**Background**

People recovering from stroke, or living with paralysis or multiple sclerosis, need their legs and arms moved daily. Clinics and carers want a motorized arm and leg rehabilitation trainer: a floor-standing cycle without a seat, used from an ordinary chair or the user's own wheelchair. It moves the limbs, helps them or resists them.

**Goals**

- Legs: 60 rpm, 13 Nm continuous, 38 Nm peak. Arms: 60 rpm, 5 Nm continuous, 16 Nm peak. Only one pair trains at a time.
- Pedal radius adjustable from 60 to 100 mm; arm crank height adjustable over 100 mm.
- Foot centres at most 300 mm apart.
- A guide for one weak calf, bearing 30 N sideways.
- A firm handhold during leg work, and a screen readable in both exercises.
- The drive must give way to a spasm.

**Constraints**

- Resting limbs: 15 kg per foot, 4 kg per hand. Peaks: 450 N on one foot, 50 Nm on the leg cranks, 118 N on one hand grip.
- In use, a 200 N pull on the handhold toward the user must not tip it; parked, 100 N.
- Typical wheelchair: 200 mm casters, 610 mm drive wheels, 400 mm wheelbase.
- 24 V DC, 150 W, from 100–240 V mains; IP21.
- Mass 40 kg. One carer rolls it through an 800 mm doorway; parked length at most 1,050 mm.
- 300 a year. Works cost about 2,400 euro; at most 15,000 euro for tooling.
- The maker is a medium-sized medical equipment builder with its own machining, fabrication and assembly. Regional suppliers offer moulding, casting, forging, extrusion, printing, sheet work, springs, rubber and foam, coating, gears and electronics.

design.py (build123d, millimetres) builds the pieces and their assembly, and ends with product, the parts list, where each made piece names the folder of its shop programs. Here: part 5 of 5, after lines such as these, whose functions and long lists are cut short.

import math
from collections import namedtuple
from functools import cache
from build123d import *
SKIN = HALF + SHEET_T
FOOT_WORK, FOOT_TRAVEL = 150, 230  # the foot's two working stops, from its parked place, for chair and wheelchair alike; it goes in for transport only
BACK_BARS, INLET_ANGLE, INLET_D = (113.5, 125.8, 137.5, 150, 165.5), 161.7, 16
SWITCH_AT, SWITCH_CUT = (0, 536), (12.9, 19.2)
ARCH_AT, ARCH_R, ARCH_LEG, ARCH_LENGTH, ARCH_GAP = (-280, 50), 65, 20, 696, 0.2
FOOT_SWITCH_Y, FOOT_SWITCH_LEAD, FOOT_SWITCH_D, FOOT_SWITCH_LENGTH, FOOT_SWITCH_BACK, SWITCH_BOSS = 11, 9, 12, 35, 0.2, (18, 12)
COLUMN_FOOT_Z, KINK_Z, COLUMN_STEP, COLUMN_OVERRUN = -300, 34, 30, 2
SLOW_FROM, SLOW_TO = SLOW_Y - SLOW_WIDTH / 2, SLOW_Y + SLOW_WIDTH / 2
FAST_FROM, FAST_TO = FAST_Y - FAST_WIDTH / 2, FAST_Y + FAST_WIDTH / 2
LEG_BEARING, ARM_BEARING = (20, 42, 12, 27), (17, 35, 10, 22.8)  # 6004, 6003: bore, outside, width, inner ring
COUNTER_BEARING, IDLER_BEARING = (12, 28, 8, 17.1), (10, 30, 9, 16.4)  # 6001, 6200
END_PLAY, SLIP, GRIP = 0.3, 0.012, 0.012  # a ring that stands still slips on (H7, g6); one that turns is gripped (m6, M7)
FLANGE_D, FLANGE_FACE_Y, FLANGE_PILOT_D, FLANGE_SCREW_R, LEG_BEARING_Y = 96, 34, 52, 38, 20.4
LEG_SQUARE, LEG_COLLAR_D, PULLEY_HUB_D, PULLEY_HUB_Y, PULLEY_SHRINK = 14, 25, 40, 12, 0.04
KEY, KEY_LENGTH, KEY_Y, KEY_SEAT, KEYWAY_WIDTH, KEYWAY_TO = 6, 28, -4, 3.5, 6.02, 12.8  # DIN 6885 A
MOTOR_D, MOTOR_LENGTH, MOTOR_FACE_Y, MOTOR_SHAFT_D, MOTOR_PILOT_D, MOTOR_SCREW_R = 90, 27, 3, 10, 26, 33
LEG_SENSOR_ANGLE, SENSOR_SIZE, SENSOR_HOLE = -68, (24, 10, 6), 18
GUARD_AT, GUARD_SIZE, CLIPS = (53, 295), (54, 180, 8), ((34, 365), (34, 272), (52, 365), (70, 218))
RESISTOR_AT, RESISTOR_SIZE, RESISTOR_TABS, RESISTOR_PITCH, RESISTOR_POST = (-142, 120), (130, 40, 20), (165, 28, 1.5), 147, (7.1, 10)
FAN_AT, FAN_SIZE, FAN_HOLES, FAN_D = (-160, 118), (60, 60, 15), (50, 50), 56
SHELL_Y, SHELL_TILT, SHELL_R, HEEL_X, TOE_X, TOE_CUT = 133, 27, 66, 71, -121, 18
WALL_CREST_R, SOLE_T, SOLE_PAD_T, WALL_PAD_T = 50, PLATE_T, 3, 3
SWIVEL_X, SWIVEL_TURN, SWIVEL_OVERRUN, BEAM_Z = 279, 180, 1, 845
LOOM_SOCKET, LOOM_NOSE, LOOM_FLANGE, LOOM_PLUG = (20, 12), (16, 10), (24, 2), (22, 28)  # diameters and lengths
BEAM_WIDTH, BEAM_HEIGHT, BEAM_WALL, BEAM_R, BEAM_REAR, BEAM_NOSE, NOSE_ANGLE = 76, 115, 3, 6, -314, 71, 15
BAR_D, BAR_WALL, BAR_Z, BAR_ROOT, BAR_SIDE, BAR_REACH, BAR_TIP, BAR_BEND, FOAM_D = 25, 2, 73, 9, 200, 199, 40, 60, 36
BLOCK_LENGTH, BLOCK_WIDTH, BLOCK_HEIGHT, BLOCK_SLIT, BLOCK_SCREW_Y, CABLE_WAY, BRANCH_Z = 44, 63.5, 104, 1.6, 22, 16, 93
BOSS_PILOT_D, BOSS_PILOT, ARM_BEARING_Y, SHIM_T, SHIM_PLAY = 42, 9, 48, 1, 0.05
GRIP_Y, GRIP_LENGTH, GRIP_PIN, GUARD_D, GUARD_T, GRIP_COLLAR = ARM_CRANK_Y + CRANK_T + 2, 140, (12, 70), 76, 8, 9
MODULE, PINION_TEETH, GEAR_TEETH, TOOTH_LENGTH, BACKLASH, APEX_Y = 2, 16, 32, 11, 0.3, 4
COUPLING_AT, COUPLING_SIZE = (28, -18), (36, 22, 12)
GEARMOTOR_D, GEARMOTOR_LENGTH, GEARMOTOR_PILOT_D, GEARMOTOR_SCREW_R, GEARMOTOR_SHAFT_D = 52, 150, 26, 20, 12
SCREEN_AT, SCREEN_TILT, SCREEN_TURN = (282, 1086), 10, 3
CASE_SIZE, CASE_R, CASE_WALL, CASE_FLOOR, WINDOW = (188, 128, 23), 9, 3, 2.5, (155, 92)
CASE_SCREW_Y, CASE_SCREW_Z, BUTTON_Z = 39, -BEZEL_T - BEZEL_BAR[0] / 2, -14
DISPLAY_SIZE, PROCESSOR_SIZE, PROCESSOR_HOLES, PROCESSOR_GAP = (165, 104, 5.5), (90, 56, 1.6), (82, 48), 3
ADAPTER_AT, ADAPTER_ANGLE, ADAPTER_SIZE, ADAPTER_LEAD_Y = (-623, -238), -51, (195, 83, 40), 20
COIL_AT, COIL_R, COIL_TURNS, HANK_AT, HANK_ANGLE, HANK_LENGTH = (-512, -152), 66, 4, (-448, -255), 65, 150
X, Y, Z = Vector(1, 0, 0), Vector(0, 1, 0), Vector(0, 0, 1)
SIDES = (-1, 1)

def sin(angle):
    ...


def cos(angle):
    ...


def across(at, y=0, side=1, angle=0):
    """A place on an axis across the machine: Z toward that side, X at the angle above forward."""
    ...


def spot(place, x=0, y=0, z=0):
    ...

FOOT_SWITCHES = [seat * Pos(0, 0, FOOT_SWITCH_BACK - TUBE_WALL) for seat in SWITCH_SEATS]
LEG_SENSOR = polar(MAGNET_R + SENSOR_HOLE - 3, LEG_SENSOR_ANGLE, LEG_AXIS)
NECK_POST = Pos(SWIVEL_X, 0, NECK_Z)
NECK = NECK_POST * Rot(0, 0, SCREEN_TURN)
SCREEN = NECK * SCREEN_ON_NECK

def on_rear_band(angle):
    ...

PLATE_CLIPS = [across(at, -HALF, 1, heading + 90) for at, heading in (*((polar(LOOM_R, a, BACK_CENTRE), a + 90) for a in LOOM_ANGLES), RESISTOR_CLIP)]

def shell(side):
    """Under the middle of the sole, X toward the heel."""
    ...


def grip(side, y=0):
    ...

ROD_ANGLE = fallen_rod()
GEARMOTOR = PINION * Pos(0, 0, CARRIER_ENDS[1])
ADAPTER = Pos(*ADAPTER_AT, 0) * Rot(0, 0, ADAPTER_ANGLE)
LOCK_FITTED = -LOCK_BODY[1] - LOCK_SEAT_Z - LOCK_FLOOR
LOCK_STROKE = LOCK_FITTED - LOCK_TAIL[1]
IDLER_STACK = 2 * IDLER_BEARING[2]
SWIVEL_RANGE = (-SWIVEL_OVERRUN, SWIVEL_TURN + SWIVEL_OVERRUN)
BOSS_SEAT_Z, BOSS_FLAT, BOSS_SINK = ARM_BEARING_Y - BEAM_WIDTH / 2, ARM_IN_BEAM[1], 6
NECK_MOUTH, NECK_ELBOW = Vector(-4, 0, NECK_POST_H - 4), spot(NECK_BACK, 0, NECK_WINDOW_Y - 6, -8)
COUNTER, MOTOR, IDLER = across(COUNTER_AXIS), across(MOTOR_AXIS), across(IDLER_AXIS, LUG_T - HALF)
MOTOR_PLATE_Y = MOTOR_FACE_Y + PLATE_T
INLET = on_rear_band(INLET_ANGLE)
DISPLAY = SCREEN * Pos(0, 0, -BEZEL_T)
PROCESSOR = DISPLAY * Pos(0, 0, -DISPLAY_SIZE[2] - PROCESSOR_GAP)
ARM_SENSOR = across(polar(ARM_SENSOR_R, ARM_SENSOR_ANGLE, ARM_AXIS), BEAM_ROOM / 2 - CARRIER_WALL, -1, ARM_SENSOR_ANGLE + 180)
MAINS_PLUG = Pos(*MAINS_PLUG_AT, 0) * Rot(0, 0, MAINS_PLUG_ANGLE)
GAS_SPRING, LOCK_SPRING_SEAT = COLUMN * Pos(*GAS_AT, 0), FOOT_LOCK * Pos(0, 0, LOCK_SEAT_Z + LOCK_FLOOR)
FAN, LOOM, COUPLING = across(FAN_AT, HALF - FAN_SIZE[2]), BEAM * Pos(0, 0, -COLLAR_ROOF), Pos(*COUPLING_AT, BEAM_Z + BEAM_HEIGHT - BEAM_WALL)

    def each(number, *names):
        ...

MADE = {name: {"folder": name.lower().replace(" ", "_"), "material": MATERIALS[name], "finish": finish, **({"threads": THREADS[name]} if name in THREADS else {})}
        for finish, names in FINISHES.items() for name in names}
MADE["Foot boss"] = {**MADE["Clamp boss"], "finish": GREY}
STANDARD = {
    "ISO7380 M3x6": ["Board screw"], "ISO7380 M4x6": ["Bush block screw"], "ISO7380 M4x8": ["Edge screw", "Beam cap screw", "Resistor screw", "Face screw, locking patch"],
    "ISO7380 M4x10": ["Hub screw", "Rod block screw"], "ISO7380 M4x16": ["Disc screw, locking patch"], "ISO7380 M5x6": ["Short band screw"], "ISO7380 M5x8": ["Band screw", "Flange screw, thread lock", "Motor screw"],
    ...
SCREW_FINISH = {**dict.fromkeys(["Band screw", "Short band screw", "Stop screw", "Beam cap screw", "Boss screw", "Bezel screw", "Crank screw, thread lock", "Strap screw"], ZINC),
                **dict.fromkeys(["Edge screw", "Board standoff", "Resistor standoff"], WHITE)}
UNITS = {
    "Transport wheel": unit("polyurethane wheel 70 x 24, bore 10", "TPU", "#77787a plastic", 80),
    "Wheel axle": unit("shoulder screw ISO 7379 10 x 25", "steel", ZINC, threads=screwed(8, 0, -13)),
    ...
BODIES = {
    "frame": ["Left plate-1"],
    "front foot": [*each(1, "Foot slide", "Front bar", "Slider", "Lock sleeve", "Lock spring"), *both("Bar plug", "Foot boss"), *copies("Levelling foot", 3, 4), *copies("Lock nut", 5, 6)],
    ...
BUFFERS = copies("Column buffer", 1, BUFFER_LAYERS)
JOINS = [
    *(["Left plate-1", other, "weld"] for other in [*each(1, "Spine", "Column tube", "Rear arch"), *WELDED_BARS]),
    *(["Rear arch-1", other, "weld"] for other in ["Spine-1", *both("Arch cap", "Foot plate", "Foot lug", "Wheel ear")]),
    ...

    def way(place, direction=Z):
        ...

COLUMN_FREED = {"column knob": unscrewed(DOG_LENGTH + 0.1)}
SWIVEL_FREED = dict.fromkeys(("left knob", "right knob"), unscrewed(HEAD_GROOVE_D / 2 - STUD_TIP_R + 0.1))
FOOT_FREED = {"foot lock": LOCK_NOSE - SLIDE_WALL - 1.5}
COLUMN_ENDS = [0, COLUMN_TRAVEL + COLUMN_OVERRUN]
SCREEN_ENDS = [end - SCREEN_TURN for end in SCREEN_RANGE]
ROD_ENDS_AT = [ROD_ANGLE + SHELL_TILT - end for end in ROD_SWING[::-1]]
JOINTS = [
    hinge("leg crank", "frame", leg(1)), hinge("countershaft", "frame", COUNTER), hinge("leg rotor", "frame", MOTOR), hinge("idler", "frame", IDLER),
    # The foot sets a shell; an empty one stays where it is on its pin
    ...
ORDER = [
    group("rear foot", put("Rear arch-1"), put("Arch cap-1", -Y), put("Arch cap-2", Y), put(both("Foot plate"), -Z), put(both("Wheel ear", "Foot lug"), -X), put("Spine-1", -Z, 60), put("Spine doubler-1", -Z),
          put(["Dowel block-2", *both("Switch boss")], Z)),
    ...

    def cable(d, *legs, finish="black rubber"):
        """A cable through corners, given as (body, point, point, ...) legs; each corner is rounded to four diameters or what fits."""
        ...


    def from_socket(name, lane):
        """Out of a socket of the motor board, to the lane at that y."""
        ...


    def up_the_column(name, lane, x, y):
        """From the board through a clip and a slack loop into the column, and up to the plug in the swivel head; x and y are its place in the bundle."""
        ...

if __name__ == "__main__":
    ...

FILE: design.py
    def to_the_coupling(lane, *start):
        """Along the beam's roof and round into the rear of the drive's coupling, where a finger reaches it with the cap off."""
        x, y, z = spot(COUPLING, -COUPLING_SIZE[0] / 2, (lane - 20) / 2, -COUPLING_SIZE[2] / 2)
        return "arm unit", *start, (Vector(start[-1]).X, lane, z), (x - 22, lane, z), (x - 22, y, z), (x, y, z)

    def through_clips(lane, count=2):
        """Down the guard arm, through its first two clips or all three."""
        (x, upper), (_, lower), _, (low_x, low_z) = CLIPS
        return [(x, lane, upper + 22), (x, lane, lower - 15), (low_x, lane, low_z + 20), (low_x, lane, low_z - 15)][:2 * count - 2]

    def round_the_floor(centre, radii, angle, turns, d):
        """A lead laid in turns on the floor, each a little wider than the last and lying on it."""
        place = Pos(*centre, 0) * Rot(0, 0, angle)
        turn = [((radii[0] + 1.1 * d * k / 8) * cos(45 * k), (radii[1] + 1.1 * d * k / 8) * sin(45 * k), d / 2 + 0.2) for k in range(round(8 * turns) + 1)]
        return [["frame", list(spot(place, *p)), way(place, Vector(-radii[0] * sin(45 * k), radii[1] * cos(45 * k), 0).normalized())] for k, p in enumerate(turn)]

    def lead(d, *parts):
        return {"d": d, "finish": "black rubber", "through": [point for part in parts for point in part]}

    def loose_end(place, direction, *at):
        return [["frame", list(spot(place, *at)), way(place, direction)]]

    # Four leads lie one over the other in the clips on the left plate, well behind the belts and pulleys; these are their heights over the plate
    LOOM_LANES = {"supply": 3.8, "resistor": 8.2, "thermistor": 11.6, "fan": 14.3}

    def along_band(name, clips):
        """Straight through each of these clips."""
        return [spot(place, 0, s * 20, LOOM_LANES[name]) for place in clips for s in SIDES]

    BRANCH = BEAM_Z + BEAM_WALL + BRANCH_Z
    LOOM_TOP, COUPLING_FRONT = spot(LOOM).Z + LOOM_SOCKET[1], spot(COUPLING, COUPLING_SIZE[0] / 2, 0, -COUPLING_SIZE[2] / 2)
    ADAPTER_END = ADAPTER_SIZE[0] / 2 + 18
    LEG_SENSOR_END = across(LEG_SENSOR, MOTOR_PLATE_Y + SENSOR_SIZE[2] / 2, 1, LEG_SENSOR_ANGLE) * Pos(SENSOR_SIZE[0] - SENSOR_HOLE, 0, 0)
    FOOT_SWITCH_BENDS = [spot(place, z=FOOT_SWITCH_LENGTH + 13) for place in FOOT_SWITCHES]  # their leads turn here, well under the motor belt
    ARM_SENSOR_END = ARM_SENSOR * Pos(SENSOR_HOLE - SENSOR_SIZE[0], 0, SENSOR_SIZE[2] / 2)

    # Rails: mains 100-240 V, 2 A, to the adapter. 24 V, 6.25 A from the adapter through the inlet, a 7.5 A fuse, the rocker switch, the stop relay and a diode to the bridges.
    #   24 V, 1 A from the rocker switch through a diode of its own to the regulator, and through a 0.5 A resettable fuse to screen, fan and relay coil.
    #   A second diode feeds the same rail from the bridges: pedalled from about 35 rpm while switched off or unplugged, the motor wakes the controller, whose chopper holds them at 27 V.
    #   5 V, 0.5 A from the regulator to controller, current sensors, encoders and Hall switches.
    # One motor runs at a time, and the controller keeps the draw under 6 A: peak torque is for low speeds.
    # When a motor's current jumps, as in a spasm, the controller switches its half bridges off, and the limb can drive it backward.
    # Leg motor, 5 A rated and 14 A peak: three half bridges, with current sensors in two phases, 3 x 1 mm2. Its Hall sensors and encoder: controller inputs, 7 x 0.08 mm2.
    # Arm motor, 3 A rated and 9 A peak: two half bridges and a current sensor, 2 x 0.75 mm2 up the column. Its encoder: controller inputs, 4 x 0.08 mm2 up the column.
    # Leg and arm index switches: controller inputs, 3 x 0.08 mm2 each. Fan, 0.06 A: always on, 2 x 0.14 mm2.
    # Foot switches, 24 V 10 mA each: two controller inputs, 4 x 0.05 mm2; the second one's lead is joined to the first one's behind that switch.
    #   The first conducts only when the front foot is out at its first working stop or further; until then both drives stay off, and the screen asks for the foot.
    #   The second conducts only at the last working stop; until then the arm drive stays off.
    # Brake resistor, 4 A: chopper MOSFET, 2 x 0.75 mm2, through its own thermal cut-out. Its thermistor: controller input, 2 x 0.14 mm2.
    # Screen: 24 V, serial line and both stop loops, 8 x 0.14 mm2 up the column; the display hangs on the processor board by a flat cable.
    # Stop button: four wires to the processor board. One contact feeds the gates that enable all five half bridges, the other the coil of the self-holding stop relay,
    #   which takes the 24 V off the bridges and stays off, even with the button released, until a new start is given.
    # The four leads in the column end in one plug under the collar, which their loop lets come out of the swivel head; arm drive and screen have plugs of their own.
    CABLES = [
        lead(5.5, loose_end(MAINS_PLUG, -X, -18, 0, 7), round_the_floor(HANK_AT, (HANK_LENGTH / 2 - 12, 14), HANK_ANGLE + 180, 2.9, 5.5),
             loose_end(ADAPTER, -X, ADAPTER_END, 0, ADAPTER_SIZE[2] / 2)),
        lead(5, loose_end(ADAPTER, -X, -ADAPTER_END, ADAPTER_LEAD_Y, ADAPTER_SIZE[2] / 2), loose_end(ADAPTER, Y, -ADAPTER_END - 22, ADAPTER_LEAD_Y + 25, 12),
             loose_end(ADAPTER, X, -ADAPTER_END + 10, ADAPTER_LEAD_Y + 52, 9), loose_end(ADAPTER, X, -10, ADAPTER_LEAD_Y + 48, 9),
             round_the_floor(COIL_AT, (COIL_R, COIL_R), 270, COIL_TURNS + 0.25, 5), loose_end(Pos(ARCH_AT[0] - ARCH_R, 0, 2.7), Y, -30, -70, 0),
             loose_end(Pos(ARCH_AT[0] - ARCH_R, 0, 2.7), Y, -55, 50, 0), loose_end(INLET, X, -55, 75, 28), loose_end(INLET, -Y, 0, 30, 48), loose_end(INLET, -Z, 0, 0, 28)),
        cable(4.5, ("frame", *from_socket("supply", 5), *along_band("supply", PLATE_CLIPS[1:-1]), spot(on_rear_band(INLET_ANGLE - 2), 0, -12, -52), spot(INLET, z=-52), spot(INLET, z=-16))),
        cable(4, ("frame", *from_socket("switch", 10), (SWITCH_AT[0], 10, SWITCH_AT[1]), (SWITCH_AT[0], 17 - SKIN, SWITCH_AT[1]))),
        *(cable(d, ("frame", *from_socket(name, lane), *along_band(name, PLATE_CLIPS[1:]), (-240, y, RESISTOR_AT[1] + rise), (RESISTOR_AT[0] - RESISTOR_SIZE[0] / 2, y, RESISTOR_AT[1] + rise)))
          for d, name, lane, y, rise in ((4, "resistor", 13, -11, -6), (2.5, "thermistor", 18, -4, 6))),
        cable(2.5, ("frame", *from_socket("fan", 16), (-80, 16, 507), *along_band("fan", PLATE_CLIPS), (-240, 10, 135), (-215, 19, FAN_AT[1] - 15), (FAN_AT[0] - FAN_SIZE[0] / 2, 19, FAN_AT[1] - 15))),
        cable(5, ("frame", *from_socket("leg motor", 10), *through_clips(10, 3), (82, -12, 165), spot(MOTOR, MOTOR_D / 2 - 0.5, -3, -12))),
        cable(3.5, ("frame", *from_socket("leg sensors", 15), *through_clips(15, 3), (84, 15, 185), (70, -4, 177), spot(MOTOR, MOTOR_D / 2 - 2.5, -14, -4))),
        cable(2.5, ("frame", *from_socket("leg index", 18.3), *through_clips(18.3), (54, 15, 240), (62, 11, 207), spot(LEG_SENSOR_END, 34), spot(LEG_SENSOR_END))),
        cable(2.5, ("frame", *from_socket("foot switch", 21.1), *through_clips(21.1, 3), (CLIPS[3][0], 21.1, FOOT_SWITCH_BENDS[0].Z), FOOT_SWITCH_BENDS[0], spot(FOOT_SWITCHES[0], z=FOOT_SWITCH_LENGTH))),
        cable(2.5, ("frame", spot(FOOT_SWITCHES[0], y=-3, z=FOOT_SWITCH_LENGTH), FOOT_SWITCH_BENDS[0] - 3 * Y, FOOT_SWITCH_BENDS[1], spot(FOOT_SWITCHES[1], z=FOOT_SWITCH_LENGTH))),
        cable(4.5, *up_the_column("arm motor", 10, -2.5, -2.5)), cable(3, *up_the_column("arm encoder", 14, -3, 2)),
        cable(2.5, *up_the_column("arm index", 21.3, 0, 4.5)), cable(4.5, *up_the_column("screen", 17.8, 2.7, 0)),
        cable(6, ("arm unit", (SWIVEL_X - 3, 0, LOOM_TOP), (SWIVEL_X - 3, 0, BRANCH + 2), (SWIVEL_X - 60, 0, BRANCH + 2), COUPLING_FRONT + X * 60, COUPLING_FRONT)),
        cable(4.5, to_the_coupling(14, spot(GEARMOTOR, 23, 10, GEARMOTOR_LENGTH - 30))), cable(3, to_the_coupling(19, spot(GEARMOTOR, 13.3, 15, GEARMOTOR_LENGTH - 10))),
        cable(2.5, to_the_coupling(24, spot(ARM_SENSOR_END), spot(ARM_SENSOR_END, -20))),
        cable(4.5, ("arm unit", (SWIVEL_X + 3, 0, LOOM_TOP), (SWIVEL_X + 3, 0, BEAM_Z + BAR_Z), spot(NECK_POST, 2)),
              ("screen", spot(NECK, *NECK_MOUTH), spot(NECK, *NECK_ELBOW), spot(PROCESSOR, 0, -27, -4))),
        *(cable(1.2, ("screen", spot(SCREEN, x, CASE_SIZE[1] / 2 - 14, BUTTON_Z), spot(PROCESSOR, x, 27.5, -4)), finish="red plastic") for x in (-3, -1, 1, 3)),
        cable(0.3, ("screen", spot(DISPLAY, 55, 0, -DISPLAY_SIZE[2]), spot(PROCESSOR, 55, 0, -1), spot(PROCESSOR, PROCESSOR_SIZE[0] / 2, 0, -1)), finish="#d9a441 plastic"),
    ]

    # Piece, diameter, allowance, band about the size as drawn, and a place on each seat
    BEARING_SEATS = [
        ("Leg shaft", LEG_BEARING[0], GRIP, "js6", [s * (LEG_BEARING_Y + LEG_BEARING[2] / 2) for s in SIDES]), ("Bearing flange", LEG_BEARING[1], SLIP, "JS7", [LEG_BEARING_Y + LEG_BEARING[2] / 2]),
        ("Counter axle", COUNTER_BEARING[0], -SLIP, "js6", [0]), ("Counter hub", COUNTER_BEARING[1], -GRIP, "JS7", [SLOW_FROM + COUNTER_BEARING[2] / 2, FAST_TO - COUNTER_BEARING[2] / 2]),
        ("Crank pulley", LEG_BEARING[0], GRIP - PULLEY_SHRINK, "JS7", [KEY_Y]), ("Idler roller", IDLER_BEARING[1], -GRIP, "JS7", [IDLER_STACK / 2]),
        ("Arm shaft", ARM_BEARING[0], GRIP, "js6", [s * (ARM_BEARING_Y + ARM_BEARING[2] / 2) for s in SIDES]), ("Crank boss", ARM_BEARING[1], SLIP, "JS7", [BOSS_SEAT_Z + ARM_BEARING[2] / 2]),
    ]

    product = {
        "name": "Motorized arm and leg rehabilitation trainer",
        "yearly": 300,
        "pieces": {**MADE, **{name: {"bought": size, **({"finish": SCREW_FINISH[name]} if name in SCREW_FINISH else {})} for size, names in STANDARD.items() for name in names}, **UNITS},
        "bodies": BODIES,
        "joins": JOINS,
        "joints": JOINTS,
        "stops": [{"joint": joint, "at": at, "between": pair} for joint, ends, pair in (
            ("front foot", (0, FOOT_TRAVEL), ["Foot slide-1", "Stop screw-1"]), ("column", COLUMN_ENDS[:1], ["Slider-2", BUFFERS[-1]]), ("column", COLUMN_ENDS[1:], ["Inner column-1", "Stop screw-2"]),
            ("calf rod", ROD_ENDS_AT, ["Rod pin-1", "Rod block-1"]), ("foot lock", [0], ["Lock pin-1", "Foot slide-1"]), ("foot lock", [LOCK_STROKE], ["Lock pin-1", "Lock sleeve-1"]),
            ("swivel", SWIVEL_RANGE, ["Swivel pin-1", "Swivel head-1"]), ("screen", SCREEN_ENDS, ["Neck-1", "Neck pin-1"])) for at in ends],
        "springs": [{"copy": "Lock spring-1", "from": ["front foot", list(spot(LOCK_SPRING_SEAT))], "to": ["foot lock", list(spot(LOCK_SPRING_SEAT, z=LOCK_FITTED))]}],
        "couples": [
            {"follows": "countershaft", "drive": "leg crank", "between": ["Counter hub-1", "Crank pulley-1"], "belt": "Crank belt-1"},
            {"follows": "leg rotor", "drive": "countershaft", "between": ["Motor pulley-1", "Counter pulley-1"], "belt": "Motor belt-1"},
            {"follows": "idler", "drive": "leg crank", "between": ["Idler roller-1", "Crank pulley-1"], "belt": "Crank belt-1", "crossed": True},
            {"follows": "arm pinion", "drive": "arm crank", "ratio": GEAR_TEETH / PINION_TEETH, "between": ["Bevel pinion-1", "Bevel gear-1"]},
        ],
        "drives": [{"joint": "leg crank", "by": each(1, "Leg motor", "Leg motor shaft"), "rated": 13, "peak": 38, "speed": 360},
                   {"joint": "arm crank", "by": each(1, "Arm gearmotor", "Arm gearmotor shaft"), "rated": 5, "peak": 16, "speed": 360}],
        "tools": [*({"on": f"Sole-{n}", "at": list(spot(shell(side), z=1)), "payload_kg": 15} for n, side in enumerate(SIDES, 1)),
                  *({"on": f"Grip core-{n}", "at": list(spot(grip(side, GRIP_LENGTH / 2))), "payload_kg": 4} for n, side in enumerate(SIDES, 1))],
        "cables": CABLES,
        "order": ORDER,
        "tolerances": {**{name: {"general": "ISO 2768-mK", "features": [{"at": [-(d + fit) / 2, 0, z], "size": band, "ra": 0.8} for z in places]} for name, d, fit, band, places in BEARING_SEATS},
                       "together": [["Right plate", "Dowel block"]]},
        "beside": ["Mains adapter-1", "Mains plug-1"],
        "show": [{"move": FOOT_FREED, "seconds": 0.2},
                 {"move": {"front foot": FOOT_WORK}, "seconds": 0.5},
                 {"move": {"foot lock": 0, "calf rod": round(ROD_ANGLE + SHELL_TILT - 90)}, "seconds": 0.5},
                 {"move": {"leg crank": -720, "left shell": 720, "right shell": 720}, "seconds": 2.4, "steady": True},
                 {"move": {**FOOT_FREED, **COLUMN_FREED, **SWIVEL_FREED}, "seconds": 0.5},
                 {"move": {"front foot": FOOT_TRAVEL}, "seconds": 0.2},
                 {"move": {"foot lock": 0, "column": 2 * COLUMN_STEP, "swivel": SWIVEL_TURN, "screen": -SWIVEL_TURN - SCREEN_TURN}, "seconds": 1.2},
                 {"move": dict.fromkeys([*COLUMN_FREED, *SWIVEL_FREED], 0), "seconds": 0.5},
                 {"move": {"arm crank": 720, "left grip": -720, "right grip": -720}, "seconds": 2.4, "steady": True}],
        "spec": {"grams": 40000, "volts": 24, "watts": 150, "ip": 21,
                 "loads": [{"joint": "leg crank", "newton_metres": 50}, {"on": "Grip core-1", "newtons": 118, "way": [0, 0, -1]},
                           {"on": "Sole-2", "newtons": 450, "way": [0, 0, -1], "at": list(spot(shell(1), z=SOLE_T))}, {"on": "Handlebar-1", "newtons": 200, "way": [1, 0, 0]}]},
    }
